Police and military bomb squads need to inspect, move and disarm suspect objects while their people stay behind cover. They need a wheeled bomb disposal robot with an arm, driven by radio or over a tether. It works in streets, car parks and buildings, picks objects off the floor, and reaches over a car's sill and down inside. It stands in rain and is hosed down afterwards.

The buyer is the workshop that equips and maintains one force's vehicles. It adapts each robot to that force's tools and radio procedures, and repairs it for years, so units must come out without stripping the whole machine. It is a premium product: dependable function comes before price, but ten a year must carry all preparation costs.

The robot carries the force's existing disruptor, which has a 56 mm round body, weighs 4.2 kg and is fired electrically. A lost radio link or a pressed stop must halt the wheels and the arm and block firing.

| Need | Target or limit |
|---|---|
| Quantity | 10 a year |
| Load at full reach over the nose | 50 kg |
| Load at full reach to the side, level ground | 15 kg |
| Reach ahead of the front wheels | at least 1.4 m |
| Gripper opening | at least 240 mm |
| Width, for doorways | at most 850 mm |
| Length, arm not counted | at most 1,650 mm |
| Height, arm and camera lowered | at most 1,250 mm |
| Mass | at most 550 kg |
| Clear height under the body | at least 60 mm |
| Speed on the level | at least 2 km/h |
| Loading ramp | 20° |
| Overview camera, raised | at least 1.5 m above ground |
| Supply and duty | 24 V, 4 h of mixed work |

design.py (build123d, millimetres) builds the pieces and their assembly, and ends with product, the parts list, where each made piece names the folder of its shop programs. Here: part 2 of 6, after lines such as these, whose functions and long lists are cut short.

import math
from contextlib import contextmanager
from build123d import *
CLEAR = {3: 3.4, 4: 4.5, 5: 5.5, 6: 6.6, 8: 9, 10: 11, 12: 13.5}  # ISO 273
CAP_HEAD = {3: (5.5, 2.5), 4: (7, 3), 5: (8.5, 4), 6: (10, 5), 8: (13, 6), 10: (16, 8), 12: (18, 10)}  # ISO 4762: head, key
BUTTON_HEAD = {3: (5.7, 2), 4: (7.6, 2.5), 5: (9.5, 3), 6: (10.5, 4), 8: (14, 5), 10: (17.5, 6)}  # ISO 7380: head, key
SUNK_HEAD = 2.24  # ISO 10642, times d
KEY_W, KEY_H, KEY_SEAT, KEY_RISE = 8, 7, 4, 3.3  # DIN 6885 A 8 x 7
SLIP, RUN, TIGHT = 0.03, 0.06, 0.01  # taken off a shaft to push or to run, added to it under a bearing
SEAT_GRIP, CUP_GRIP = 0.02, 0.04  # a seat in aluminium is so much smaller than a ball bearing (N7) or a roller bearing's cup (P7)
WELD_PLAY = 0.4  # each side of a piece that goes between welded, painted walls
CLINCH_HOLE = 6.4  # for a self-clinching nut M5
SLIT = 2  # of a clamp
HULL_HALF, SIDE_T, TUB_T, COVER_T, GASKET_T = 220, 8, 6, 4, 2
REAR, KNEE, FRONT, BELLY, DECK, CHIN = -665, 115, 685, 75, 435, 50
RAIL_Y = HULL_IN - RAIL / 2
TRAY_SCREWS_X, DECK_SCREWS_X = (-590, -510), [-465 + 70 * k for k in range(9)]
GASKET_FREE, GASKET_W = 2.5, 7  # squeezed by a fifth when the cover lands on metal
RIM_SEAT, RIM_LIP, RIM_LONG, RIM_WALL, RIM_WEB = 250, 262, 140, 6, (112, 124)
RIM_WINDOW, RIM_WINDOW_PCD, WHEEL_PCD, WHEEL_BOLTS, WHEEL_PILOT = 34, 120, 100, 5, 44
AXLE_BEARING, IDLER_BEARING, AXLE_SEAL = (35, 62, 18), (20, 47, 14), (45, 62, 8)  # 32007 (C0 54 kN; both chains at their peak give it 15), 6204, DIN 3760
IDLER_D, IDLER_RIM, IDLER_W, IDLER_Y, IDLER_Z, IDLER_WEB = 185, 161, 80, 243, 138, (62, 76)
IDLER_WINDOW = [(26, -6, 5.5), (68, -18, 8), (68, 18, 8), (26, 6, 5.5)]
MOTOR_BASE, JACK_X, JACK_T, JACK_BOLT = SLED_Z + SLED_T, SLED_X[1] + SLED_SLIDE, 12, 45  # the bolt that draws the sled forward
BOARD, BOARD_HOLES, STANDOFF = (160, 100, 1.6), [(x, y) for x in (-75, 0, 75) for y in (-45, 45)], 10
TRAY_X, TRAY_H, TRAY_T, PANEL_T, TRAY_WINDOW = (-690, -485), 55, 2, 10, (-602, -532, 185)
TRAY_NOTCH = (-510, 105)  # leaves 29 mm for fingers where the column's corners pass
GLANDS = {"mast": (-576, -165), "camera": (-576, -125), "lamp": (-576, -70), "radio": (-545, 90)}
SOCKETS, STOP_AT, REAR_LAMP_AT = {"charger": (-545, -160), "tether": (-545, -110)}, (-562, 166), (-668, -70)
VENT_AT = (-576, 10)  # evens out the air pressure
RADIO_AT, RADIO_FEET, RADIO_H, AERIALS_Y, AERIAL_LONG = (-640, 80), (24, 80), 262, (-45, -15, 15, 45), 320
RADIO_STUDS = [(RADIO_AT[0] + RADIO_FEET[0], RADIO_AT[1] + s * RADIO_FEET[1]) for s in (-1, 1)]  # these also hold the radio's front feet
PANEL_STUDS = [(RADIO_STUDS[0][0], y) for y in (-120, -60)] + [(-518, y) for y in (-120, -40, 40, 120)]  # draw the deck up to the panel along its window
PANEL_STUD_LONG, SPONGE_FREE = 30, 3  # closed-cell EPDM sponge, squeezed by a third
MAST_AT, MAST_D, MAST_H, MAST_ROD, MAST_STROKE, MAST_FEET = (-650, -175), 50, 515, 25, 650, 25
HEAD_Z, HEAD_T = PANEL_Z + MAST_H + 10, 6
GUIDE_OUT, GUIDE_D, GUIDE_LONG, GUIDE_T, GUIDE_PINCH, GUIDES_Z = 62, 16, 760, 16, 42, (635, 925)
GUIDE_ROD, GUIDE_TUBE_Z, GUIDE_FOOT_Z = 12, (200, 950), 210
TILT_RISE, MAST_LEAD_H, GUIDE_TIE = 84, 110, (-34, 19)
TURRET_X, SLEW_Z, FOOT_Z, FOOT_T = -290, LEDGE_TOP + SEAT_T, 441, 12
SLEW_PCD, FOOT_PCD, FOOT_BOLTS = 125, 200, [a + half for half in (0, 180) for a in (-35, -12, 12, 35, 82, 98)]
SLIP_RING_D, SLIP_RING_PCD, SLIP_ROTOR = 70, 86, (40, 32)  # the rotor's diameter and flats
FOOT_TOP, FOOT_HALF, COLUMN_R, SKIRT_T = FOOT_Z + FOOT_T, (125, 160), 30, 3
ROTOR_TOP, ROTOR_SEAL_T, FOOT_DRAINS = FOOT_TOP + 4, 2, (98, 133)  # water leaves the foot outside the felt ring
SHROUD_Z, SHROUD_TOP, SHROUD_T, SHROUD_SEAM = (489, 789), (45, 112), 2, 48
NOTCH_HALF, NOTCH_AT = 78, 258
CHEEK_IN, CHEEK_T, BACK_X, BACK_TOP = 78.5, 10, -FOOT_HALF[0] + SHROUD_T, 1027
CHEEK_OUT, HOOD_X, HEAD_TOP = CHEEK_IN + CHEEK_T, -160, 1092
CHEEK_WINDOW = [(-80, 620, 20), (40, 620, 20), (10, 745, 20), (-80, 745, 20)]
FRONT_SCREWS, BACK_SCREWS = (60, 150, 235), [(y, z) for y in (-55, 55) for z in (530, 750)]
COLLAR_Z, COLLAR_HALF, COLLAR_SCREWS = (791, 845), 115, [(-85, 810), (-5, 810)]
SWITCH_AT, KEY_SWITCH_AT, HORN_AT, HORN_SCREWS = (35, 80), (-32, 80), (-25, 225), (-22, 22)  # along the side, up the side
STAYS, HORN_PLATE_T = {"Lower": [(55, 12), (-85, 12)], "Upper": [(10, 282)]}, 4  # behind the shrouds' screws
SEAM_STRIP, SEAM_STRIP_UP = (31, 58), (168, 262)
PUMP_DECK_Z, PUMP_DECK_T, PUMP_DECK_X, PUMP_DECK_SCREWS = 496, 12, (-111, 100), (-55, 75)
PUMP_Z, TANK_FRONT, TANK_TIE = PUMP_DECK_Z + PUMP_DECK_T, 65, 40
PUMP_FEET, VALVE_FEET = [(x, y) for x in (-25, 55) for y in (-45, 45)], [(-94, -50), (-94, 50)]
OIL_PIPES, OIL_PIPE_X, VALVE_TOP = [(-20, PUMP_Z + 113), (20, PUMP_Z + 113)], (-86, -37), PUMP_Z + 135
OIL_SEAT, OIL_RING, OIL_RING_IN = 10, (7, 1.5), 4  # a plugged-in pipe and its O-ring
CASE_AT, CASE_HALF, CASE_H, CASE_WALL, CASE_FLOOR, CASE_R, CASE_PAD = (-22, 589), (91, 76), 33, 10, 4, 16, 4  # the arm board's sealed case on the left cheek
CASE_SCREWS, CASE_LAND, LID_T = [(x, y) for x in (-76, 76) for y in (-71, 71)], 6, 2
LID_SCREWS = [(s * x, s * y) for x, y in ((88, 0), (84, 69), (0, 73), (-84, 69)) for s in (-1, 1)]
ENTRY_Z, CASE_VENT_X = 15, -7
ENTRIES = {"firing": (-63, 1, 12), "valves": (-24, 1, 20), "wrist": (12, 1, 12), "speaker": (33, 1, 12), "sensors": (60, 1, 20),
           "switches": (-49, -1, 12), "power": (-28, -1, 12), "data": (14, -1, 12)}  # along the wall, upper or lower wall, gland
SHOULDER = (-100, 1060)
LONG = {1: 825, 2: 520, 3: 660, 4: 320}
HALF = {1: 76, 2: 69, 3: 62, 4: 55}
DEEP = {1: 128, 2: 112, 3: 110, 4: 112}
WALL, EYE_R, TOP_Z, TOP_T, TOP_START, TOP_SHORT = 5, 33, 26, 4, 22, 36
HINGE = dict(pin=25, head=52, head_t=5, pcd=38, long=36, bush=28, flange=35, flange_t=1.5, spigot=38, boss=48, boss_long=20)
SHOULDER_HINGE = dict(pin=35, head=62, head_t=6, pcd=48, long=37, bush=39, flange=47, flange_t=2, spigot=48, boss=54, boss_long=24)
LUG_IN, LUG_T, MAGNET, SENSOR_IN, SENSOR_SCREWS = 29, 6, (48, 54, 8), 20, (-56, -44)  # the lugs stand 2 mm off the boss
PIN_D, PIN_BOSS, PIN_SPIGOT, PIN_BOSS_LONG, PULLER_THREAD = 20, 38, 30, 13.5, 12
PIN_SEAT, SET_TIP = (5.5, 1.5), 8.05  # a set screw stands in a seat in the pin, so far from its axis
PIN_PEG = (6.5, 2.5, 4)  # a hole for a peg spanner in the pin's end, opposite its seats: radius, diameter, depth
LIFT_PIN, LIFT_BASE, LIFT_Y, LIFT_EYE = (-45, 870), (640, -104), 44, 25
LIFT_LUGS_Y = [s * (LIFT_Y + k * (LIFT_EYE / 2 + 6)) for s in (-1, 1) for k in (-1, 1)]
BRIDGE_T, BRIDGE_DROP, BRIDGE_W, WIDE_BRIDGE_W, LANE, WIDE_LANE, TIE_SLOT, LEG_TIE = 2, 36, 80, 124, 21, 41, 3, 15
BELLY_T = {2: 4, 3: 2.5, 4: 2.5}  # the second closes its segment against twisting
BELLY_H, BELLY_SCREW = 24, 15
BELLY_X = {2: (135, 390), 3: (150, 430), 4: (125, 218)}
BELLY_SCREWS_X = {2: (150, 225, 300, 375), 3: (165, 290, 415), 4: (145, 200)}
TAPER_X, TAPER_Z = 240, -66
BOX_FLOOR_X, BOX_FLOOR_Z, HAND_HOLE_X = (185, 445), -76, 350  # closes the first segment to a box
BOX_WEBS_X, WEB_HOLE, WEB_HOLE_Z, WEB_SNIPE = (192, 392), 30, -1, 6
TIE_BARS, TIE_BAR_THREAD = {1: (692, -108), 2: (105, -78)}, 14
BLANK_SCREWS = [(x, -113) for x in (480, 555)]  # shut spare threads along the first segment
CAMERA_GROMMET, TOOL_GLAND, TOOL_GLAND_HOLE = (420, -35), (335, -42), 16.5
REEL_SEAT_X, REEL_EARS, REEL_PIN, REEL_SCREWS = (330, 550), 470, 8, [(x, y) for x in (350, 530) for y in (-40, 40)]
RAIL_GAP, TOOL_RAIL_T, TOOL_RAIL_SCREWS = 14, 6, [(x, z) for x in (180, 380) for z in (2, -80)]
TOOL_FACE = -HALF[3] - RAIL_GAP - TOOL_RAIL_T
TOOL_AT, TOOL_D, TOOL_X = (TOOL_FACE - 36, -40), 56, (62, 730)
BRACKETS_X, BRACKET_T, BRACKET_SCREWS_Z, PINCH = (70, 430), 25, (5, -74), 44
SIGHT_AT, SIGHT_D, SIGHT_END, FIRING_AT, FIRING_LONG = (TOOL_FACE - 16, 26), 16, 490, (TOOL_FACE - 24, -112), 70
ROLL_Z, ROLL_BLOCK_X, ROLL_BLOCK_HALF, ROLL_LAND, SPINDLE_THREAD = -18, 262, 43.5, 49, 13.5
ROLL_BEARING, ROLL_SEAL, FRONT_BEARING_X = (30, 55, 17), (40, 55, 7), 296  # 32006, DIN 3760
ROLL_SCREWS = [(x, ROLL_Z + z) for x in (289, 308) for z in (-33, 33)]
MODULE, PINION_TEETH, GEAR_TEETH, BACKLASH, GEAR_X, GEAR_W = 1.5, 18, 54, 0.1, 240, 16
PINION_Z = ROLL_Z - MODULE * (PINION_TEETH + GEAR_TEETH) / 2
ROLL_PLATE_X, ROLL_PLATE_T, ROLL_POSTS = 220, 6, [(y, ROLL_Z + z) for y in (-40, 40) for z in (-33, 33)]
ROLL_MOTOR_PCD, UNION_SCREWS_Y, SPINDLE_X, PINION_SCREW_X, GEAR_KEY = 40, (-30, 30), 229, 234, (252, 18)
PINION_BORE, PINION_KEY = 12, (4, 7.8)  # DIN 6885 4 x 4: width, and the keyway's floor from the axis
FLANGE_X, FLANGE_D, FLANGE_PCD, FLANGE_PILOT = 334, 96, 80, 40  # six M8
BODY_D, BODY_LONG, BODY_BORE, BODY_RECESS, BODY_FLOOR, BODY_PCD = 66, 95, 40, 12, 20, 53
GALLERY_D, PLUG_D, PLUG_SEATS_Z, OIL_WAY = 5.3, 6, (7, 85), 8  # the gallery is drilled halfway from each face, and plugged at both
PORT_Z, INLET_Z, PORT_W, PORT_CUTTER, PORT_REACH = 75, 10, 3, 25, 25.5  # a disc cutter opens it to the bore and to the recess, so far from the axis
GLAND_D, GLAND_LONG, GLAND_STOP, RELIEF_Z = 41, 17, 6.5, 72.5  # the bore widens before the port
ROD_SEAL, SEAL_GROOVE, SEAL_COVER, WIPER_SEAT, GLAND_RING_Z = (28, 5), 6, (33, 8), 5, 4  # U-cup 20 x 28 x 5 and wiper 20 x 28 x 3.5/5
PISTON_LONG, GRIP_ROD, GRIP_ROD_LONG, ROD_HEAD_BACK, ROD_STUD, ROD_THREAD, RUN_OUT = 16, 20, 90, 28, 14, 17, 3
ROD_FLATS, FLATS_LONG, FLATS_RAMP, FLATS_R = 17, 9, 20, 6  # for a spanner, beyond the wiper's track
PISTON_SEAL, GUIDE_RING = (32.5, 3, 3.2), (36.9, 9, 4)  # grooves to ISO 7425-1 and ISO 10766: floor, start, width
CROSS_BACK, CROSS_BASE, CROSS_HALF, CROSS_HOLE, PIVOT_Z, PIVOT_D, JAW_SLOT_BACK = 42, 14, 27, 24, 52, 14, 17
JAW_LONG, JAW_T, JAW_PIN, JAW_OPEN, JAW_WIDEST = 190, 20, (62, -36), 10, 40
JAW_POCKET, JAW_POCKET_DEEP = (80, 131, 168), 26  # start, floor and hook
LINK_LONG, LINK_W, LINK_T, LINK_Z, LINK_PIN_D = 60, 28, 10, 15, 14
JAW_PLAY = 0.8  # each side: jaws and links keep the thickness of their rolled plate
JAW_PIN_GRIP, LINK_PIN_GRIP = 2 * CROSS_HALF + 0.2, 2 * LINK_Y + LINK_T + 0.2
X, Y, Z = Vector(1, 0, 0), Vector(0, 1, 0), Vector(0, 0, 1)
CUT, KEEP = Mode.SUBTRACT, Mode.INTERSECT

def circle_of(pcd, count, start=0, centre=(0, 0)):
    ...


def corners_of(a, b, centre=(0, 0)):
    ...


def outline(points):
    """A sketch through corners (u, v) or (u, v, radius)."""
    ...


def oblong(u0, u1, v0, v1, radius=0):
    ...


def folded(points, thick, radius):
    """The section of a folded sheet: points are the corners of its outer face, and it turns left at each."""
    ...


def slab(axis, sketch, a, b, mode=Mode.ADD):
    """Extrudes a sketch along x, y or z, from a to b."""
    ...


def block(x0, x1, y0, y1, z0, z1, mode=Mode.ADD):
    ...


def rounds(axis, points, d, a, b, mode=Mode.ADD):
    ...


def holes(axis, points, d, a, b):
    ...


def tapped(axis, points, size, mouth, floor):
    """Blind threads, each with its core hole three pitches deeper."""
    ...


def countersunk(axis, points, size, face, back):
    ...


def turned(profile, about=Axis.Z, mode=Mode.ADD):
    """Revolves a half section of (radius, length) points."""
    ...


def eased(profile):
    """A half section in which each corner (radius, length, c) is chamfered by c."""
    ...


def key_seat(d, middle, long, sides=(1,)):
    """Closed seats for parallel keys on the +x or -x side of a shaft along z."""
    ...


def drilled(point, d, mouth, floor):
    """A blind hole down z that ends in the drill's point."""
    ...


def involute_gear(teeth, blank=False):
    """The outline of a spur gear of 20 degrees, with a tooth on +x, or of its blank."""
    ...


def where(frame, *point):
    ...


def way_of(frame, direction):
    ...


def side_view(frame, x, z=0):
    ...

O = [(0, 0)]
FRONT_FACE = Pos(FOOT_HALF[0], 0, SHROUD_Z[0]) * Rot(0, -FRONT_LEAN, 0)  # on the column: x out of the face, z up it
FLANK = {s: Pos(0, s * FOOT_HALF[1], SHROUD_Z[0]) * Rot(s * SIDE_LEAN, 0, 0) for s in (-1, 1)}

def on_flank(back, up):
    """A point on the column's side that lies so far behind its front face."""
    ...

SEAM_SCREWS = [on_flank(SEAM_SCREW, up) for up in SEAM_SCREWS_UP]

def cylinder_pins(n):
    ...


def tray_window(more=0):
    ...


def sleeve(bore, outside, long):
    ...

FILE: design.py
def make_idler_wheel():
    r, bore, (back, face) = IDLER_RIM / 2, IDLER_BEARING[0] / 2, IDLER_WEB
    with BuildPart() as wheel:
        turned(eased([(r - RIM_WALL, 0, 1), (r, 0, 2), (r, face), (r + 2, face), (r + 2, IDLER_W, 1), (r - 4, IDLER_W), (r - 8, face), (bore, face, 0.5), (bore, back, 0.8), (r - RIM_WALL, back, 3)]))
        for k in range(WHEEL_BOLTS):
            slab("z", Rot(0, 0, 360 * k / WHEEL_BOLTS) * outline(IDLER_WINDOW), back, face, CUT)
    return wheel.part


# ================================================================ rear tray and mast
def tray_notch():
    back, half = TRAY_NOTCH
    return oblong(back, TRAY_X[1] + 20, -half, half, 10)


def make_tray():
    (back, front), relief = TRAY_X, 2 * TRAY_T + 1
    with BuildPart() as tray:
        slab("y", folded([(back, TRAY_H), (back, 0), (front, 0), (front, TRAY_H)], TRAY_T, TRAY_T), relief - HULL_HALF, HULL_HALF - relief)
        slab("x", folded([(-HULL_HALF, TRAY_H), (-HULL_HALF, 0), (HULL_HALF, 0), (HULL_HALF, TRAY_H)], TRAY_T, TRAY_T), back + relief, front - relief)
        for x in (back, front - TRAY_T):  # the walls close up at the corners
            block(x, x + TRAY_T, TRAY_T + 0.4 - HULL_HALF, HULL_HALF - TRAY_T - 0.4, relief + 2, TRAY_H)
        for s in (-1, 1):
            block(back, front, s * HULL_HALF, s * (HULL_HALF - TRAY_T), relief + 2, TRAY_H)
        slab("z", tray_window(GASKET_W + 1), 0, TRAY_T, CUT)
        slab("z", tray_notch(), 0, TRAY_H, CUT)
        holes("z", [(x, s * RAIL_Y) for x in TRAY_SCREWS_X for s in (-1, 1)] + PANEL_STUDS + RADIO_STUDS, CLEAR[6], 0, TRAY_T)
    return tray.part


def make_connector_panel():
    with BuildPart() as panel:
        slab("z", oblong(TRAY_X[0] + 5, TRAY_X[1] - 5, 5 - HULL_HALF, HULL_HALF - 5, 5), 0, PANEL_T)
        slab("z", tray_notch(), 0, PANEL_T, CUT)
        holes("z", [(x, s * RAIL_Y) for x in TRAY_SCREWS_X for s in (-1, 1)] + PANEL_STUDS + RADIO_STUDS, CLEAR[6], 0, PANEL_T)
        holes("z", corners_of(MAST_FEET, MAST_FEET, MAST_AT) + corners_of(*RADIO_FEET, RADIO_AT)[:2], 6, 0, PANEL_T)
        holes("z", [REAR_LAMP_AT], 10, 0, PANEL_T)
        holes("z", [*GLANDS.values(), VENT_AT], 16, 0, PANEL_T)  # EN 60423 M16 x 1.5
        holes("z", SOCKETS.values(), 20, 0, PANEL_T)
        holes("z", [STOP_AT], 22, 0, PANEL_T)
    return panel.part


def mast_guide_outline():
    return outline([(-GUIDE_OUT - 15, -13, 10), (-12, -33, 25), (24, -33, 20), (32, -12, 7), (50, -12, 3), (50, 12, 3), (32, 12, 7), (24, 33, 20), (-12, 33, 25), (-GUIDE_OUT - 15, 13, 10)])


def make_mast_guide():
    """A slit collar on the mast, with an eye and a set screw for the guide tube."""
    with BuildPart() as guide:
        slab("z", mast_guide_outline(), 0, GUIDE_T)
        holes("z", O, MAST_D, 0, GUIDE_T)
        holes("z", [(-GUIDE_OUT, 0)], GUIDE_D + 0.25, 0, GUIDE_T)
        holes("x", [(0, GUIDE_T / 2)], 5, -GUIDE_OUT - 15, -GUIDE_OUT)
        holes("z", [GUIDE_TIE], CLEAR[6], 0, GUIDE_T)  # for a cable tie
        block(0, 50, -SLIT / 2, SLIT / 2, 0, GUIDE_T, CUT)
        holes("y", [(GUIDE_PINCH, GUIDE_T / 2)], CLEAR[5], -13, 0)
        holes("y", [(GUIDE_PINCH, GUIDE_T / 2)], 5, 0, 13)
    return guide.part


def make_guide_tube():
    """Open below, so that rain runs out."""
    return sleeve(GUIDE_ROD + 1, GUIDE_D, GUIDE_TUBE_Z[1] - GUIDE_TUBE_Z[0])


def make_guide_foot():
    """Steadies the guide tube's lower end from the hull's rear wall."""
    wall = REAR - MAST_AT[0] + GUIDE_OUT
    with BuildPart() as foot:
        slab("z", outline([(wall, -28), (wall, 28), (-18, 16, 12), (-18, -16, 12)]), 0, SIDE_T)
        holes("z", O, GUIDE_D + 2, 0, SIDE_T)
    return foot.part


def make_guide_rod():
    with BuildPart() as rod:
        rounds("z", O, GUIDE_ROD, -GUIDE_LONG, 0)
        tapped("z", O, 8, 0, -18)
    return rod.part


def make_mast_plate():
    with BuildPart() as plate:
        slab("z", outline([(-GUIDE_OUT - 13, -12, 10), (-10, -32, 30), (32, -32, 28), (32, 32, 28), (-10, 32, 30), (-GUIDE_OUT - 13, 12, 10)]), 0, HEAD_T)
        holes("z", O, CLEAR[12], 0, HEAD_T)
        holes("z", [(-GUIDE_OUT, 0)], CLEAR[8], 0, HEAD_T)
    return plate.part


# ================================================================ column
def make_column_foot():
    with BuildPart() as foot:
        slab("z", oblong(-FOOT_HALF[0], FOOT_HALF[0], -FOOT_HALF[1], FOOT_HALF[1], COLUMN_R), 0, FOOT_T)
        slab("z", oblong(-SLIP_ROTOR[0] / 2 - 4, SLIP_ROTOR[0] / 2 + 4, -SLIP_ROTOR[1] / 2 - WELD_PLAY, SLIP_ROTOR[1] / 2 + WELD_PLAY, 6), 0, FOOT_T, CUT)  # turns the slip ring by its flats
        holes("z", circle_of(FOOT_PCD, FOOT_BOLTS), CLEAR[12], 0, FOOT_T)
        holes("z", corners_of(*FOOT_DRAINS), 16, 0, FOOT_T)
    return foot.part


def make_rotor_seal():
    """Stretched over the slip ring's rotor and glued down, it shuts the foot's hole."""
    d, flats = SLIP_ROTOR
    with BuildPart() as seal:
        with BuildSketch():
            RectangleRounded(d + 30, flats + 24, 12)
            with BuildSketch(mode=CUT):
                Circle(d / 2 - 0.2)
                Rectangle(d, flats - 0.4, mode=KEEP)
        extrude(amount=ROTOR_SEAL_T)
    return seal.part


def make_column_skirt():
    """Half of the upright band under the shrouds."""
    (x, y) = FOOT_HALF
    with BuildPart() as skirt:
        slab("z", folded([(x, 0.25), (x, y), (-x, y), (-x, 0.25)], SKIRT_T, COLUMN_R - SKIRT_T), FOOT_TOP, SHROUD_Z[0] - 1.5)
    return skirt.part


def column_cheek(left):
    foot_back = SKIRT_T + 6 - FOOT_HALF[0]
    edge = [(foot_back, FOOT_TOP), (-42, FOOT_TOP), (-42, FOOT_TOP + 34, 14), (42, FOOT_TOP + 34, 14), (42, FOOT_TOP), (112, FOOT_TOP),  # an arch for the cables
            side_view(FRONT_FACE, -SHROUD_T, 35), side_view(FRONT_FACE, -SHROUD_T, 250), side_view(FRONT_FACE, -SHROUD_T - 1.5, 300), (28, COLLAR_Z[1]), (-28, HEAD_TOP, 10), (HOOD_X, HEAD_TOP, 4), (HOOD_X, BACK_TOP, 4),
            (BACK_X + 2, BACK_TOP), (BACK_X + 2, SHROUD_Z[0] + 3), (foot_back, SHROUD_Z[0])]
    with BuildPart() as cheek:
        slab("y", outline(edge), -CHEEK_T / 2, CHEEK_T / 2)
        slab("y", outline(CHEEK_WINDOW), -CHEEK_T, CHEEK_T, CUT)
        holes("y", [SHOULDER], SHOULDER_HINGE["pin"], -CHEEK_T, CHEEK_T)
        holes("y", circle_of(SHOULDER_HINGE["pcd"], 3, 30, SHOULDER) + COLLAR_SCREWS, 5, -CHEEK_T, CHEEK_T)
        holes("y", [(x, PUMP_Z - PUMP_DECK_T / 2) for x in PUMP_DECK_SCREWS], CLEAR[6], -CHEEK_T, CHEEK_T)
        with Locations(FRONT_FACE):
            tapped("x", [(0, z) for z in FRONT_SCREWS], 5, -SHROUD_T, -SHROUD_T - 12)
        if left:
            holes("y", [LIFT_PIN], PIN_D + 4, -CHEEK_T, CHEEK_T)  # the lift pin goes in here
            holes("y", [(CASE_AT[0] + x, CASE_AT[1] + z) for x, z in CASE_SCREWS], CLEAR[5], -CHEEK_T, CHEEK_T)
    return cheek.part


def make_right_cheek():
    return column_cheek(left=False)


def make_left_cheek():
    return column_cheek(left=True)


def make_column_back():
    with BuildPart() as back:
        block(0, CHEEK_T, -CHEEK_IN, CHEEK_IN, SHROUD_Z[0] + 3, BACK_TOP)
        holes("x", BACK_SCREWS, 5, 0, CHEEK_T)
        holes("x", [(HALF[1] - SENSOR_IN, SHOULDER[1] + z) for z in SENSOR_SCREWS], CLEAR[4], 0, CHEEK_T)
    return back.part


def make_head_hood():
    with BuildPart() as hood:
        slab("y", folded([(HOOD_X + 22, HEAD_TOP), (HOOD_X, HEAD_TOP), (HOOD_X, BACK_TOP), (BACK_X - 3, BACK_TOP)], 4, 4), -CHEEK_IN, CHEEK_IN)
    return hood.part


def make_lift_lug():
    back = BACK_X + CHEEK_T - LIFT_PIN[0]
    with BuildPart() as lug:
        slab("y", outline([(back, -32), (21, -20, 14), (21, 20, 14), (back, 32)]), -CHEEK_T / 2, CHEEK_T / 2)
        holes("y", O, PIN_D, -CHEEK_T, CHEEK_T)
        holes("x", O, 5, 0, 21)
    return lug.part


def shroud_stay(up):
    """Stands on a cheek and carries a shroud's side."""
    low, high = [where(FLANK[1], 0, -SHROUD_T, up + k) for k in (-10, 10)]
    with BuildPart() as stay:
        slab("x", outline([(CHEEK_OUT, low.Z), (low.Y, low.Z), (high.Y, high.Z), (CHEEK_OUT, high.Z)]), -CHEEK_T / 2, CHEEK_T / 2)
        with Locations(FLANK[1]):
            tapped("y", [(0, up)], 5, -SHROUD_T, -SHROUD_T - 12)
    return stay.part


def make_lower_stay():
    return shroud_stay(STAYS["Lower"][0][1])


def make_upper_stay():
    return shroud_stay(STAYS["Upper"][0][1])


def make_horn_plate():
    """Spreads a knock on the loudspeaker over the shroud."""
    with BuildPart() as plate:
        slab("y", outline([(-55, -37, 6), (38, -37, 6), (19, 37, 6), (-55, 37, 6)]), -HORN_PLATE_T, 0)
        holes("y", [(x, 0) for x in HORN_SCREWS], CLEAR[5], -HORN_PLATE_T, 0)
        holes("y", O, 22, -HORN_PLATE_T, 0)
    return plate.part


def make_seam_strip():
    """Bonded behind the rear shroud's edge; the front shroud is screwed to it."""
    (near, far), (low, high) = SEAM_STRIP, SEAM_STRIP_UP
    with BuildPart() as strip:
        slab("y", outline([(*on_flank(*p), 3) for p in ((near, low), (near, high), (far, high), (far, low))]), -SHROUD_T / 2, SHROUD_T / 2)
        holes("y", SEAM_SCREWS, CLINCH_HOLE, -SHROUD_T, SHROUD_T)
    return strip.part


def column_shroud(front):
    """The front or the rear part of the tapered skin."""
    with BuildPart() as taper:
        block(-FOOT_HALF[0], FOOT_HALF[0], -FOOT_HALF[1], FOOT_HALF[1], *SHROUD_Z)
        for frame, out in ((FRONT_FACE, X), (FLANK[1], Y), (FLANK[-1], -Y)):
            split(bisect_by=Plane(frame.position, z_dir=way_of(frame, out)), keep=Keep.BOTTOM)
        fillet([e for e in taper.edges() if abs(e.tangent_at().Z) > 0.5], COLUMN_R)
        seam = Plane(where(FRONT_FACE, -SHROUD_SEAM + (0.5 if front else -0.5), 0, 0), z_dir=way_of(FRONT_FACE, X))
        split(bisect_by=seam, keep=Keep.TOP if front else Keep.BOTTOM)
    skin = Shell([f for f in taper.faces() if abs(f.normal_at().Z) < 0.9 and abs(seam.to_local_coords(f.center()).Z) > 0.01])
    return Solid.thicken(skin, -SHROUD_T)


def make_front_shroud():
    with BuildPart() as shroud:
        add(column_shroud(front=True))
        extrude(FRONT_FACE * (Plane.YZ * oblong(-NOTCH_HALF, NOTCH_HALF, NOTCH_AT, NOTCH_AT + 120, 28)), amount=5, both=True, mode=CUT)  # for the lift cylinders
        with Locations(FRONT_FACE):
            holes("x", [(s * (CHEEK_IN + CHEEK_T / 2), z) for s in (-1, 1) for z in FRONT_SCREWS], CLEAR[5], -5, 5)
        with Locations(*FLANK.values()):
            holes("y", SEAM_SCREWS + STAYS["Upper"], CLEAR[5], -5, 5)
    return shroud.part


def make_rear_shroud():
    with BuildPart() as shroud:
        add(column_shroud(front=False))
        holes("x", BACK_SCREWS, CLEAR[5], BACK_X - 5, BACK_X + 5)
        with Locations(*FLANK.values()):
            holes("y", STAYS["Lower"], CLEAR[5], -5, 5)
        with Locations(FLANK[-1]):
            holes("y", [SWITCH_AT, KEY_SWITCH_AT], 22.4, -5, 5)  # IEC 60947-5-1, 22 mm
        with Locations(FLANK[1]):
            holes("y", [(HORN_AT[0] + x, HORN_AT[1]) for x in HORN_SCREWS], CLEAR[5], -5, 5)
            holes("y", [HORN_AT], 13, -5, 5)
    return shroud.part


def make_collar():
    low, high = COLLAR_Z
    with BuildPart() as collar:
        slab("z", oblong(HOOD_X, 60, -COLLAR_HALF, COLLAR_HALF, 16), low, high)
        chamfer(collar.edges().group_by(Axis.Z)[-1], 12)
        split(bisect_by=Plane(FRONT_FACE.position, z_dir=way_of(FRONT_FACE, X)), keep=Keep.BOTTOM)
        slab("z", oblong(HOOD_X + 3, 28, 3 - COLLAR_HALF, COLLAR_HALF - 3, 13), low, high - 14, CUT)
        rounds("y", COLLAR_SCREWS, 18, 1 - COLLAR_HALF, COLLAR_HALF - 1)
        block(BACK_X - 0.4, 70, -CHEEK_OUT, CHEEK_OUT, low, high, CUT)
        holes("y", COLLAR_SCREWS, CLEAR[5], -COLLAR_HALF, COLLAR_HALF)
        for s in (-1, 1):
            holes("y", COLLAR_SCREWS, 11, s * (CHEEK_OUT + 4), s * COLLAR_HALF)
    return collar.part


def case_outline(inset=0):
    x, y = CASE_HALF
    return oblong(inset - x, x - inset, inset - y, y - inset, CASE_R - inset)


def case_wells():
    """Pockets in the floor, which leave a pad under each of the board's holes."""
    (x, y), (hole_x, hole_y) = [half - CASE_WALL for half in CASE_HALF], BOARD_HOLES[-1]
    wells = [(-x, x, CASE_PAD - hole_y, hole_y - CASE_PAD), (-x, x, hole_y + CASE_PAD, y), (-x, x, -y, -hole_y - CASE_PAD), (CASE_PAD, hole_x - CASE_PAD, -y, y), (CASE_PAD - hole_x, -CASE_PAD, -y, y)]
    return [oblong(*well, CASE_R - CASE_WALL) for well in wells]


def make_board_case():
    """Keeps rain and wash water from the arm board: all its threads are blind, but for those of glands and vent."""
    with BuildPart() as case:
        slab("z", case_outline(), 0, CASE_H)
        slab("z", case_outline(CASE_LAND), CASE_H - GASKET_T, CASE_H, CUT)
        slab("z", case_outline(CASE_WALL), STANDOFF, CASE_H, CUT)
        for well in case_wells():
            slab("z", well, CASE_FLOOR, STANDOFF, CUT)
        for x, s, d in [*ENTRIES.values(), (CASE_VENT_X, -1, 16)]:
            holes("y", [(x, ENTRY_Z)], d, s * CASE_HALF[1], s * (CASE_HALF[1] - CASE_WALL))
        tapped("z", BOARD_HOLES, 3, STANDOFF, STANDOFF - 6)
        tapped("z", LID_SCREWS, 3, CASE_H, CASE_H - 8)
        tapped("z", CASE_SCREWS, 5, 0, 12)
    return case.part


def make_case_lid():
    with BuildPart() as lid:
        slab("z", case_outline(), 0, LID_T)
        holes("z", LID_SCREWS, CLEAR[3], 0, LID_T)
    return lid.part


def make_case_gasket():
    with BuildPart() as gasket:
        slab("z", case_outline(CASE_LAND), 0, SPONGE_FREE)
        slab("z", case_outline(CASE_WALL), 0, SPONGE_FREE, CUT)
    return gasket.part


def make_pump_deck():
    half = CHEEK_IN - WELD_PLAY
    with BuildPart() as deck:
        slab("z", oblong(*PUMP_DECK_X, -half, half, 12), 0, PUMP_DECK_T)
        holes("z", PUMP_FEET + VALVE_FEET, CLEAR[8], 0, PUMP_DECK_T)
        slab("z", oblong(TANK_FRONT + 3, 120, -20, 20, 8), 0, PUMP_DECK_T, CUT)  # for the pump's cables
        for s in (-1, 1):
            tapped("y", [(x, PUMP_DECK_T / 2) for x in PUMP_DECK_SCREWS], 6, s * half, s * (half - 18))
    return deck.part


def pipe_groove(at):
    r = (OIL_SEAT - RUN) / 2
    return [(r, at - 1), (3.8, at - 1), (3.8, at + 1), (r, at + 1)]  # O-ring 7 x 1.5


def make_oil_pipe():
    """Plugged into valve bank and power pack, and shut in between them."""
    r, long = (OIL_SEAT - RUN) / 2, OIL_PIPE_X[1] - OIL_PIPE_X[0]
    with BuildPart() as pipe:
        turned(eased([(2.75, 0.5), (r, 0.5, 0.5), *pipe_groove(OIL_RING_IN), *pipe_groove(long - OIL_RING_IN), (r, long - 0.5, 0.5), (2.75, long - 0.5)]))
    return pipe.part


# ================================================================ arm
def segment_side(n, outside=-1):
    long, deep, nose = LONG[n], DEEP[n], EYE_R - 1
    heel = [(-EYE_R, -EYE_R, nose), (42, -EYE_R, 10), (120, -140, 8), (300, -122)] if n == 1 else [(-EYE_R, -10, nose), (22, -deep, 6)]
    toe = [(TAPER_X, -deep, 8), (long, TAPER_Z, 3), (long, EYE_R, 3)] if n == 4 else [(long - 50, -deep, 20), (long + EYE_R, (8 if n == 1 else 22) - deep, 10), (long + EYE_R, EYE_R, nose)]
    with BuildPart() as side:
        slab("y", outline([(-EYE_R, EYE_R, nose), *heel, *toe]), -WALL / 2, WALL / 2)
        holes("y", O, (SHOULDER_HINGE if n == 1 else HINGE)["spigot"] + 0.3, -WALL, WALL)
        holes("y", cylinder_pins(n), PIN_SPIGOT + 0.3, -WALL, WALL)
        if n < 4:
            holes("y", [(long, 0)], HINGE["pin"], -WALL, WALL)
            holes("y", circle_of(HINGE["pcd"], 3, 30, (long, 0)), 5, -WALL, WALL)
        else:
            holes("y", ROLL_SCREWS, CLEAR[8], -WALL, WALL)
        if n > 1:
            holes("y", [(x, BELLY_SCREW - deep) for x in BELLY_SCREWS_X[n]], CLEAR[5], -WALL, WALL)
        if n == 1:
            holes("y", [TIE_BARS[1]], CLEAR[6], -WALL, WALL)
            holes("y", BLANK_SCREWS, 5, -WALL, WALL)
        if n == 2:  # this screw passes inside the first segment
            countersunk("y", [TIE_BARS[2]], 6, outside * WALL / 2, -outside * WALL / 2)
        if n == 3:
            holes("y", TOOL_RAIL_SCREWS, 5, -WALL, WALL)  # the tools go on either side
    return side.part


def make_first_side():
    return segment_side(1)


def make_second_side():
    return segment_side(2)


def make_second_left_side():
    return segment_side(2, outside=1)


def make_third_side():
    return segment_side(3)


def make_fourth_side():
    return segment_side(4)


def segment_top(n):
    with BuildPart() as top:
        block(TOP_START, LONG[n] - (TOP_SHORT if n < 4 else 0), WALL - HALF[n], HALF[n] - WALL, 0, TOP_T)
        if n < 4:
            holes("z", [(LONG[n] + x, HALF[n] - SENSOR_IN) for x in SENSOR_SCREWS], CLEAR[4], 0, TOP_T)
        if n == 1:
            holes("z", REEL_SCREWS, 4, 0, TOP_T)
        if n == 3:
            holes("z", [CAMERA_GROMMET], 14, 0, TOP_T)
    return top.part


def make_first_top():
    return segment_top(1)


def make_second_top():
    return segment_top(2)


def make_third_top():
    return segment_top(3)


def make_fourth_top():
    return segment_top(4)


def make_first_floor():
    """Lies above the lift cylinders; a hand reaches the ties through its hole."""
    with BuildPart() as floor:
        block(*BOX_FLOOR_X, WALL - HALF[1], HALF[1] - WALL, 0, TOP_T)
        holes("z", [(HAND_HOLE_X, 0)], 70, 0, TOP_T)
    return floor.part


def make_first_web():
    """Keeps the box square when the arm is twisted. Hoses and cables pass through its holes, and water past its corners."""
    half, low = HALF[1] - WALL, BOX_FLOOR_Z + TOP_T
    with BuildPart() as web:
        slab("x", outline(eased([(y, z, WEB_SNIPE) for y, z in ((-half, low), (half, low), (half, TOP_Z), (-half, TOP_Z))])), 0, WALL)
        holes("x", [(s * WIDE_LANE, WEB_HOLE_Z) for s in (-1, 0, 1)], WEB_HOLE, 0, WALL)
    return web.part


def tie_bar(n):  # between its two screws
    """Ties the lower edges of a segment's sides together."""
    half = HALF[n] - WALL - 0.1
    with BuildPart() as bar:
        turned(eased([(0, -half), (8, -half, 0.5), (8, half, 0.5), (0, half)]))
        for s in (-1, 1):
            tapped("z", O, 6, s * half, s * (half - TIE_BAR_THREAD))
    return bar.part


def make_first_tie_bar():
    return tie_bar(1)


def make_second_tie_bar():
    return tie_bar(2)


def make_hinge_lug():
    """Carries the inner end of a hinge pin."""
    with BuildPart() as lug:
        slab("y", outline([(-96, TOP_Z), (-96, 12, 4), (-30, -24, 20), (23, -24, 22), (23, 22, 22), (-TOP_SHORT + 4, 22), (-TOP_SHORT, TOP_Z)]), -LUG_T / 2, LUG_T / 2)
        holes("y", O, HINGE["pin"], -LUG_T, LUG_T)
    return lug.part


def hinge_boss(hinge):
    long, r = hinge["boss_long"], hinge["boss"] / 2
    step = [(r, long - MAGNET[2], 0.5), (MAGNET[0] / 2, long - MAGNET[2])] if r > MAGNET[0] / 2 else []
    with BuildPart() as boss:
        turned(eased([(hinge["bush"] / 2, 0, 0.8), (hinge["spigot"] / 2, 0, 0.5), (hinge["spigot"] / 2, WALL), (r, WALL), *step, (MAGNET[0] / 2, long, 0.8), (hinge["bush"] / 2, long, 0.5)]))
    return boss.part


def make_hinge_boss():
    return hinge_boss(HINGE)


def make_shoulder_boss():
    return hinge_boss(SHOULDER_HINGE)


def make_pin_boss():
    long = WALL + PIN_BOSS_LONG
    with BuildPart() as boss:
        turned(eased([(PIN_D / 2, 0, 0.5), (PIN_SPIGOT / 2, 0, 0.3), (PIN_SPIGOT / 2, WALL), (PIN_BOSS / 2, WALL), (PIN_BOSS / 2, long, 0.5), (PIN_D / 2, long, 0.5)]))
        holes("x", [(0, long - 5)], 5, 0, PIN_BOSS / 2)
    return boss.part


def hinge_pin(hinge):
    r = (hinge["pin"] - RUN) / 2
    with BuildPart() as pin:
        turned(eased([(0, -hinge["long"]), (r, -hinge["long"], 1), (r, 0), (hinge["head"] / 2, 0), (hinge["head"] / 2, hinge["head_t"], 0.8), (0, hinge["head_t"])]))
        countersunk("z", circle_of(hinge["pcd"], 3), 5, hinge["head_t"], 0)
        tapped("z", O, 8, hinge["head_t"], hinge["head_t"] - PULLER_THREAD)
    return pin.part


def make_hinge_pin():
    return hinge_pin(HINGE)


def make_shoulder_pin():
    return hinge_pin(SHOULDER_HINGE)


def pin_seats(n):
    """Where the set screws of segment n, or of the column, stand along their pin."""
    return [s * (HALF[n] - WALL - PIN_BOSS_LONG + 5) for s in (-1, 1)] if n else LIFT_LUGS_Y


def cylinder_pin(n):
    r, half, (d, deep) = (PIN_D - RUN) / 2, HALF[n or 2] - 0.5, PIN_SEAT
    with BuildPart() as pin:
        turned(eased([(0, -half), (r, -half, 1), (r, half, 1), (0, half)]))
        holes("x", [(0, z) for z in pin_seats(n)], d, r - deep, r)
        with Locations(*[Plane((r - deep - 0.15 * d, 0, z), z_dir=X) for z in pin_seats(n)]):
            Cone(0, d / 2, 0.3 * d, mode=CUT)
        tapped("z", O, 8, half, half - PULLER_THREAD)
        drilled((-PIN_PEG[0], 0), PIN_PEG[1], half, half - PIN_PEG[2])
    return pin.part


def make_lift_pin():
    return cylinder_pin(0)


def make_first_pin():
    return cylinder_pin(1)


def make_second_pin():
    return cylinder_pin(2)


def make_third_pin():
    return cylinder_pin(3)


def make_fourth_pin():
    return cylinder_pin(4)

def make_lift_spacer():
    return sleeve(21, 25, 2 * LIFT_Y - LIFT_EYE - 1)


def tie_bridge(wide, lane, web):
    """A welded-on strap, slotted for the ties of the cables and of the hoses on both sides."""
    half = wide / 2
    with BuildPart() as bridge:
        slab("x", folded([(-half, 0), (-half, -BRIDGE_DROP), (half, -BRIDGE_DROP), (half, 0)], BRIDGE_T, BRIDGE_T), -10, 10)
        for y in [middle + s * (web + TIE_SLOT) / 2 for middle in (-lane, 0, lane) for s in (-1, 1)]:
            block(-4, 4, y - TIE_SLOT / 2, y + TIE_SLOT / 2, -BRIDGE_DROP, BRIDGE_T - BRIDGE_DROP, CUT)
        for z in (-LEG_TIE - 4.5, -LEG_TIE + 4.5):
            block(-4, 4, -half, half, z - TIE_SLOT / 2, z + TIE_SLOT / 2, CUT)
    return bridge.part


def make_tie_bridge():
    return tie_bridge(BRIDGE_W, LANE, 9)


def make_wide_tie_bridge():
    return tie_bridge(WIDE_BRIDGE_W, WIDE_LANE, 14)


def belly_cover(n):
    half, thick, (start, end) = HALF[n] - WALL - WELD_PLAY, BELLY_T[n], BELLY_X[n]
    with BuildPart() as cover:
        slab("x", folded([(-half, BELLY_H), (-half, 0), (half, 0), (half, BELLY_H)], thick, thick), start, end)
        if n == 4:  # a tongue closes the taper
            slab("y", folded([(end, 0), (TAPER_X, 0), (LONG[4] - 1, DEEP[4] + TAPER_Z - 1)], thick, thick), 2 * thick + 1 - half, half - 2 * thick - 1)
        holes("y", [(x, BELLY_SCREW) for x in BELLY_SCREWS_X[n]], CLINCH_HOLE, -half, half)
        if n == 2:
            holes("z", [TOOL_GLAND], TOOL_GLAND_HOLE, 0, thick)
    return cover.part


def make_second_belly():
    return belly_cover(2)


def make_third_belly():
    return belly_cover(3)


def make_fourth_belly():
    return belly_cover(4)


def make_reel_seat():
    """The tether reel is pinned between its ears."""
    half = HALF[1] - WALL - 6
    with BuildPart() as seat:
        slab("x", folded([(-half, 26), (-half, 0), (half, 0), (half, 26)], COVER_T, 5), REEL_EARS, REEL_SEAT_X[1])
        slab("z", outline([(REEL_SEAT_X[0], 12 - half, 8), (REEL_EARS, 12 - half), (REEL_EARS, half - 12), (REEL_SEAT_X[0], half - 12, 8)]), 0, COVER_T)
        holes("z", REEL_SCREWS, CLEAR[4], 0, COVER_T)
        holes("y", [((REEL_EARS + REEL_SEAT_X[1]) / 2, 17)], REEL_PIN, -half, half)
    return seat.part


# ================================================================ tool carrier
def make_tool_rail():
    start, end = BRACKETS_X[0], BRACKETS_X[1] + BRACKET_T
    with BuildPart() as rail:
        slab("y", oblong(start, end, -90, 14, 5), 0, TOOL_RAIL_T)
        slab("y", oblong(start + 32, end - 32, -70, -8, 10), 0, TOOL_RAIL_T, CUT)
        holes("y", TOOL_RAIL_SCREWS, CLEAR[5], 0, TOOL_RAIL_T)
        holes("y", [(x + BRACKET_T / 2, z) for x in BRACKETS_X for z in BRACKET_SCREWS_Z], CLEAR[5], 0, TOOL_RAIL_T)
    return rail.part


def make_rail_spacer():
    return sleeve(8, 16, RAIL_GAP)


def bracket_outline(rear):
    y, z = TOOL_AT
    foot = [(TOOL_FACE, -134, 4), (y - 10, -134, 8), (y - 10, -84, 9)] if rear else [(TOOL_FACE, -84, 4)]
    return outline([*foot, (y - 22, -84 + 4 * rear, 9), (y - 34, z - 14, 9), (y - 52, z - 14, 3), (y - 52, z + 14, 3), (y - 34, z + 14, 9), (y - 4, 44, 12), (TOOL_FACE, 44, 4)])


def tool_bracket(rear):
    """A slit clamp for the disruptor, with an eye for the sight rod; the rear one also carries the firing socket."""
    y, z = TOOL_AT
    with BuildPart() as bracket:
        slab("x", bracket_outline(rear), 0, BRACKET_T)
        holes("x", [TOOL_AT], TOOL_D, 0, BRACKET_T)
        holes("x", [SIGHT_AT], SIGHT_D + 0.25, 0, BRACKET_T)
        block(0, BRACKET_T, y - 52, y, z - SLIT / 2, z + SLIT / 2, CUT)
        holes("z", [(BRACKET_T / 2, y - PINCH)], CLEAR[5], z, z + 15)
        holes("z", [(BRACKET_T / 2, y - PINCH)], 5, z - 15, z)
        holes("z", [(BRACKET_T / 2, SIGHT_AT[0])], 5, SIGHT_AT[1], 44)
        tapped("y", [(BRACKET_T / 2, at) for at in BRACKET_SCREWS_Z], 5, TOOL_FACE, TOOL_FACE - 12)
        if rear:
            holes("x", [FIRING_AT], 20, 0, BRACKET_T)
    return bracket.part


def make_rear_bracket():
    return tool_bracket(rear=True)


def make_front_bracket():
    return tool_bracket(rear=False)


def make_sight_rod():
    with BuildPart() as rod:
        rounds("z", O, SIGHT_D, BRACKETS_X[0] - 5, SIGHT_END)
        tapped("z", O, 8, SIGHT_END, SIGHT_END - 18)
    return rod.part


# ================================================================ gripper roll (turned pieces: z along the fourth segment)
def make_roll_housing():
    half, bore = HALF[4] - WALL - WELD_PLAY, ROLL_BEARING[1] - CUP_GRIP
    with BuildPart() as housing:
        slab("x", oblong(-half, half, -ROLL_BLOCK_HALF, ROLL_BLOCK_HALF, 5), ROLL_BLOCK_X, LONG[4])
        turned([(0, ROLL_BLOCK_X), (bore / 2 + 0.5, ROLL_BLOCK_X), (bore / 2, ROLL_BLOCK_X + 0.5), (bore / 2, ROLL_BLOCK_X + ROLL_BEARING[2]), (ROLL_LAND / 2, ROLL_BLOCK_X + ROLL_BEARING[2]),
                (ROLL_LAND / 2, FRONT_BEARING_X), (bore / 2, FRONT_BEARING_X), (bore / 2, LONG[4] - 0.5), (bore / 2 + 0.5, LONG[4]), (0, LONG[4])], Axis.X, CUT)
        tapped("x", [(y, z - ROLL_Z) for y, z in ROLL_POSTS], 6, ROLL_BLOCK_X, ROLL_BLOCK_X + 15)
        for s in (-1, 1):
            tapped("y", [(x, z - ROLL_Z) for x, z in ROLL_SCREWS], 8, s * half, s * (half - 17))
    return housing.part


def make_roll_spindle():
    """Hollow: oil for closing the jaws runs round the rotary union's inner pipe."""
    journal, land, pilot, shoulder = (ROLL_BEARING[0] - SLIP) / 2, ROLL_SEAL[0] / 2, (FLANGE_PILOT - RUN) / 2, FRONT_BEARING_X + ROLL_BEARING[2]
    with BuildPart() as spindle:
        turned(eased([(7.25, SPINDLE_X), (15, SPINDLE_X, 1), (15, SPINDLE_X + SPINDLE_THREAD), (journal, SPINDLE_X + SPINDLE_THREAD + 1), (journal, shoulder), (land, shoulder, 1), (land, FLANGE_X - 12), (FLANGE_D / 2, FLANGE_X - 12, 1),
                      (FLANGE_D / 2, FLANGE_X, 0.5), (pilot, FLANGE_X), *ring_groove(pilot, FLANGE_PILOT - 3.2, FLANGE_X + 2.5, 2.8),  # O-ring 36 x 2
                      (pilot, FLANGE_X + 8, 0.5), (7.25, FLANGE_X + 8)]))
        holes("z", O, 16, SPINDLE_X, SPINDLE_X + 14)
        holes("z", circle_of(FLANGE_PCD, 6, 30), 8, FLANGE_X - 12, FLANGE_X)
        key_seat(ROLL_BEARING[0], *GEAR_KEY)
    return spindle.part


def make_roll_gear(blank=False):
    bore = ROLL_BEARING[0] / 2
    with BuildPart() as gear:
        slab("z", involute_gear(GEAR_TEETH, blank), GEAR_X, GEAR_X + GEAR_W)
        rounds("z", O, 42, GEAR_X, ROLL_BLOCK_X)
        turned([(0, GEAR_X), (bore + 0.5, GEAR_X), (bore, GEAR_X + 0.5), (bore, ROLL_BLOCK_X - 0.5), (bore + 0.5, ROLL_BLOCK_X), (0, ROLL_BLOCK_X)], mode=CUT)
        block(0, bore + KEY_RISE, -KEY_W / 2, KEY_W / 2, GEAR_X, ROLL_BLOCK_X, CUT)
    return gear.part


def make_roll_pinion(blank=False):
    with BuildPart() as pinion:
        slab("z", involute_gear(PINION_TEETH, blank), GEAR_X, GEAR_X + GEAR_W + 1)
        rounds("z", O, 22, PINION_SCREW_X - 6, GEAR_X)
        holes("z", O, PINION_BORE, PINION_SCREW_X - 6, GEAR_X + GEAR_W + 1)
        block(0, PINION_KEY[1], -PINION_KEY[0] / 2, PINION_KEY[0] / 2, PINION_SCREW_X - 6, GEAR_X + GEAR_W + 1, CUT)
        holes("y", [(0, PINION_SCREW_X)], 4, 0, 11)
    return pinion.part


def make_roll_plate():
    with BuildPart() as plate:
        slab("x", outline([(-48, ROLL_Z + 41, 6), (-48, ROLL_Z - 42, 6), (-22, PINION_Z - 27, 10), (22, PINION_Z - 27, 10), (48, ROLL_Z - 42, 6), (48, ROLL_Z + 41, 6)]), 0, ROLL_PLATE_T)
        holes("x", [(0, ROLL_Z)], 28, 0, ROLL_PLATE_T)
        holes("x", [(0, PINION_Z)], 26, 0, ROLL_PLATE_T)
        holes("x", ROLL_POSTS, CLEAR[6], 0, ROLL_PLATE_T)
        holes("x", circle_of(ROLL_MOTOR_PCD, 4, 45, (0, PINION_Z)), CLEAR[4], 0, ROLL_PLATE_T)
        holes("x", [(y, ROLL_Z) for y in UNION_SCREWS_Y], 4, 0, ROLL_PLATE_T)
    return plate.part


def make_roll_post():
    return sleeve(7, 12, ROLL_BLOCK_X - ROLL_PLATE_X - ROLL_PLATE_T)


# ================================================================ gripper
def make_gripper_body():
    """The jaw cylinder: the middle hole opens the jaws, the gallery in its wall closes them."""
    r, bore, mouth, pilot, gallery = BODY_D / 2, BODY_BORE / 2, GLAND_D / 2, FLANGE_PILOT / 2, [(BODY_PCD / 2, 0)]
    with BuildPart() as body:
        turned(eased([(pilot, 0, 1), (FLANGE_D / 2, 0, 0.5), (FLANGE_D / 2, 10, 1), (r, 10), (r, BODY_LONG, 1), (mouth + 1.6, BODY_LONG), (mouth + 1.6, BODY_LONG - 2),
                      (mouth, BODY_LONG - 2, 0.8), (mouth, RELIEF_Z), (bore, RELIEF_Z - 2), (bore, BODY_FLOOR), (OIL_SEAT / 2, BODY_FLOOR), (OIL_SEAT / 2, BODY_RECESS, 0.8), (pilot, BODY_RECESS)]))
        holes("z", circle_of(FLANGE_PCD, 6, 30), CLEAR[8], 0, 10)
        tapped("z", circle_of(BODY_PCD, 4, 45), 6, BODY_LONG, BODY_LONG - 15)
        holes("z", gallery, GALLERY_D, 0, BODY_LONG)
        for face, seat, port in zip((0, BODY_LONG), PLUG_SEATS_Z, (INLET_Z, PORT_Z)):
            holes("z", gallery, PLUG_D, face, seat)
            holes("z", [(PORT_REACH - PORT_CUTTER / 2, 0)], PORT_CUTTER, port - PORT_W / 2, port + PORT_W / 2)
    return body.part


def ring_groove(r, floor, at, wide):
    return [(r, at), (floor / 2, at), (floor / 2, at + wide), (r, at + wide)]


def make_gripper_piston():
    """A long lead-in and the ramps behind the spanner's flats take the rod through its seal; the stud's thread runs out before the shoulder, with no undercut."""
    r, rod, flat, heel = (BODY_BORE - 0.2) / 2, (GRIP_ROD - RUN) / 2, ROD_FLATS / 2, GRIP_ROD_LONG - FLATS_LONG
    ramp_end = heel - (GRIP_ROD / 2 - flat) / math.tan(math.radians(FLATS_RAMP))
    with BuildPart() as piston:
        turned(eased([(0, 0), (r, 0, 0.8), *ring_groove(r, *PISTON_SEAL), *ring_groove(r, *GUIDE_RING), (r, PISTON_LONG, 0.8), (rod, PISTON_LONG), (rod, GRIP_ROD_LONG - 3),
                      (rod - 1, GRIP_ROD_LONG), (ROD_STUD / 2, GRIP_ROD_LONG), (ROD_STUD / 2, GRIP_ROD_LONG + ROD_THREAD, 1.2), (0, GRIP_ROD_LONG + ROD_THREAD)]))
        for s in (-1, 1):
            slab("y", outline([(s * flat, GRIP_ROD_LONG), (s * flat, heel, FLATS_R), (s * GRIP_ROD / 2, ramp_end), (s * GRIP_ROD / 2, GRIP_ROD_LONG)]), -rod, rod, CUT)
    return piston.part


def make_gripper_gland():
    """Its collar stops the piston short of the closing port."""
    r, seal, cover, heel = (GLAND_D - RUN) / 2, ROD_SEAL[0] / 2, SEAL_COVER[0] / 2, GLAND_LONG - SEAL_COVER[1]
    with BuildPart() as gland:
        turned(eased([(GRIP_ROD / 2, -GLAND_STOP, 0.5), (16, -GLAND_STOP, 0.5), (16, 0), (r, 0, 0.8), *ring_groove(r, 36, GLAND_RING_Z - 2, 4),  # O-ring 35 x 3
                      (r, GLAND_LONG - 2), (r + 1.5, GLAND_LONG - 2), (r + 1.5, GLAND_LONG), (cover, GLAND_LONG, 0.5), (cover, heel), (seal, heel, 0.2),
                      (seal, heel - SEAL_GROOVE), (GRIP_ROD / 2, heel - SEAL_GROOVE)]))
    return gland.part


def make_seal_cover():
    """Piloted in the gland, it shuts the seal's groove, backs the seal's heel 0.03 off the rod, and carries the wiper."""
    r, long, seat = (SEAL_COVER[0] - SLIP) / 2, SEAL_COVER[1], SEAL_COVER[1] - WIPER_SEAT
    with BuildPart() as cover:
        turned(eased([(GRIP_ROD / 2, 0), (r, 0, 0.5), (r, long - 0.1, 0.3), (ROD_SEAL[0] / 2, long - 0.1, 0.3), (ROD_SEAL[0] / 2, seat), (GRIP_ROD / 2, seat)]))
    return cover.part


def make_crosshead():
    face, horn = CROSS_BASE - CROSS_BACK, 14
    half = [(-CROSS_BACK, PIVOT_Z - 12, 8), (-18, PIVOT_Z + horn, 12), (horn, PIVOT_Z + horn, 13), (horn, PIVOT_Z - horn, 13), (face, PIVOT_Z - horn, 11)]
    with BuildPart() as cross:
        slab("y", outline(half + [(x, -z, r) for x, z, r in half[::-1]]), -CROSS_HALF, CROSS_HALF)
        block(-JAW_SLOT_BACK, horn, -JAW_T / 2 - JAW_PLAY, JAW_T / 2 + JAW_PLAY, -70, 70, CUT)
        holes("y", [(0, -PIVOT_Z), (0, PIVOT_Z)], PIVOT_D, -CROSS_HALF, CROSS_HALF)
        holes("x", O, CROSS_HOLE, -CROSS_BACK, face)  # what the wiper strips off falls out here
        holes("x", circle_of(BODY_PCD, 4, 45), CLEAR[6], -CROSS_BACK, face)
    return cross.part


def make_rod_head():
    eye = LINK_W / 2
    half = [(-ROD_HEAD_BACK, 13, 2), (-10, LINK_Z + eye, 10), (eye, LINK_Z + eye, eye - 1)]
    with BuildPart() as head:
        slab("y", outline(half + [(x, -z, r) for x, z, r in half[::-1]]), -JAW_T / 2, JAW_T / 2)
        holes("y", [(0, -LINK_Z), (0, LINK_Z)], LINK_PIN_D, -JAW_T, JAW_T)
        tapped("x", O, ROD_STUD, -ROD_HEAD_BACK, ROD_THREAD + 1 - ROD_HEAD_BACK)
        holes("x", O, ROD_STUD + 0.5, -ROD_HEAD_BACK, RUN_OUT - ROD_HEAD_BACK)
    return head.part


def make_jaw():
    """Its hooked tip closes past the middle of a round load of up to 170 mm, and draws it into the pocket."""
    bite, (start, floor, hook) = 0.2 - PIVOT_Z, JAW_POCKET
    teeth = [p for x in (hook + 3, hook + 11) for p in ((x, bite), (x + 3, bite + 2), (x + 6, bite))]
    with BuildPart() as jaw:
        slab("y", outline([(-14, 14, 13), (-14, -14, 13), (12, -14, 10), (55, bite + 1, 10), (start, bite + 1), (floor, bite + JAW_POCKET_DEEP, 20), (hook, bite), *teeth,
                           (JAW_LONG, bite), (JAW_LONG, bite + 3), (floor + 3, -1, 70), (35, 14, 40)]), -JAW_T / 2, JAW_T / 2)
        holes("y", O, PIVOT_D, -JAW_T, JAW_T)
        holes("y", [JAW_PIN], LINK_PIN_D, -JAW_T, JAW_T)
    return jaw.part


def make_jaw_link():
    with BuildPart() as link:
        with BuildSketch(Plane.XZ):
            SlotCenterPoint((LINK_LONG / 2, 0), (LINK_LONG, 0), LINK_W)
        extrude(amount=LINK_T / 2, both=True)
        holes("y", [(0, 0), (LINK_LONG, 0)], LINK_PIN_D, -LINK_T, LINK_T)
    return link.part


def clip_pin(d, grip):
    """A headed pin with a groove for a DIN 6799 clip of size 10."""
    r = (d - RUN) / 2
    with BuildPart() as pin:
        turned(eased([(0, -3), (r + 3, -3, 0.5), (r + 3, 0), (r, 0), (r, grip), (5, grip), (5, grip + 1.3), (r, grip + 1.3), (r, grip + 4, 0.8), (0, grip + 4)]))
    return pin.part


def make_jaw_pin():
    return clip_pin(PIVOT_D, JAW_PIN_GRIP)


def make_link_pin():
    return clip_pin(LINK_PIN_D, LINK_PIN_GRIP)


# ================================================================ standard parts
def make_screw(name):
    standard, size = name.split(" M")
    d, long = map(int, size.split("x"))
    head, key = (CAP_HEAD if standard == "ISO4762" else BUTTON_HEAD)[d]
    tip = [(0, -long), (d / 2 - 0.1 * d, -long), (d / 2, 0.1 * d - long)]
    top = {"ISO4762": [(d / 2, 0), (head / 2, 0), (head / 2, 0.9 * d), (head / 2 - 0.1 * d, d), (0, d)],
           "ISO7380": [(d / 2, 0), (head / 2, 0), (head / 2, 0.08 * d), (0.45 * head, 0.24 * d), (0.24 * head, 0.55 * d), (0, 0.55 * d)],
           "ISO10642": [(d / 2, (1 - SUNK_HEAD) * d / 2), (SUNK_HEAD * d / 2, 0), (0, 0)],
           "ISO4026": [(d / 2, 0), (0, 0)]}[standard]
    with BuildPart() as screw:
        turned(tip + top)
        with BuildSketch(Plane.XY.offset(top[-1][1])):
            RegularPolygon((d / 2 if standard == "ISO4026" else key) / 2, 6, major_radius=False)
        extrude(amount=-0.45 * d, mode=CUT)
    return screw.part


def hexagon(flats, a, b):
    with BuildSketch(Plane.XY.offset(a)) as section:
        RegularPolygon(flats / 2, 6, major_radius=False)
    extrude(section.sketch, amount=b - a)


def make_jack_bolt():
    with BuildPart() as bolt:
        hexagon(13, 0, 5.3)
        turned(eased([(0, -JACK_BOLT), (4, -JACK_BOLT, 0.8), (4, 0), (0, 0)]))
    return bolt.part


def make_nut(d, flats, high):
    with BuildPart() as nut:
        hexagon(flats, 0, high)
        holes("z", O, d, 0, high)
    return nut.part
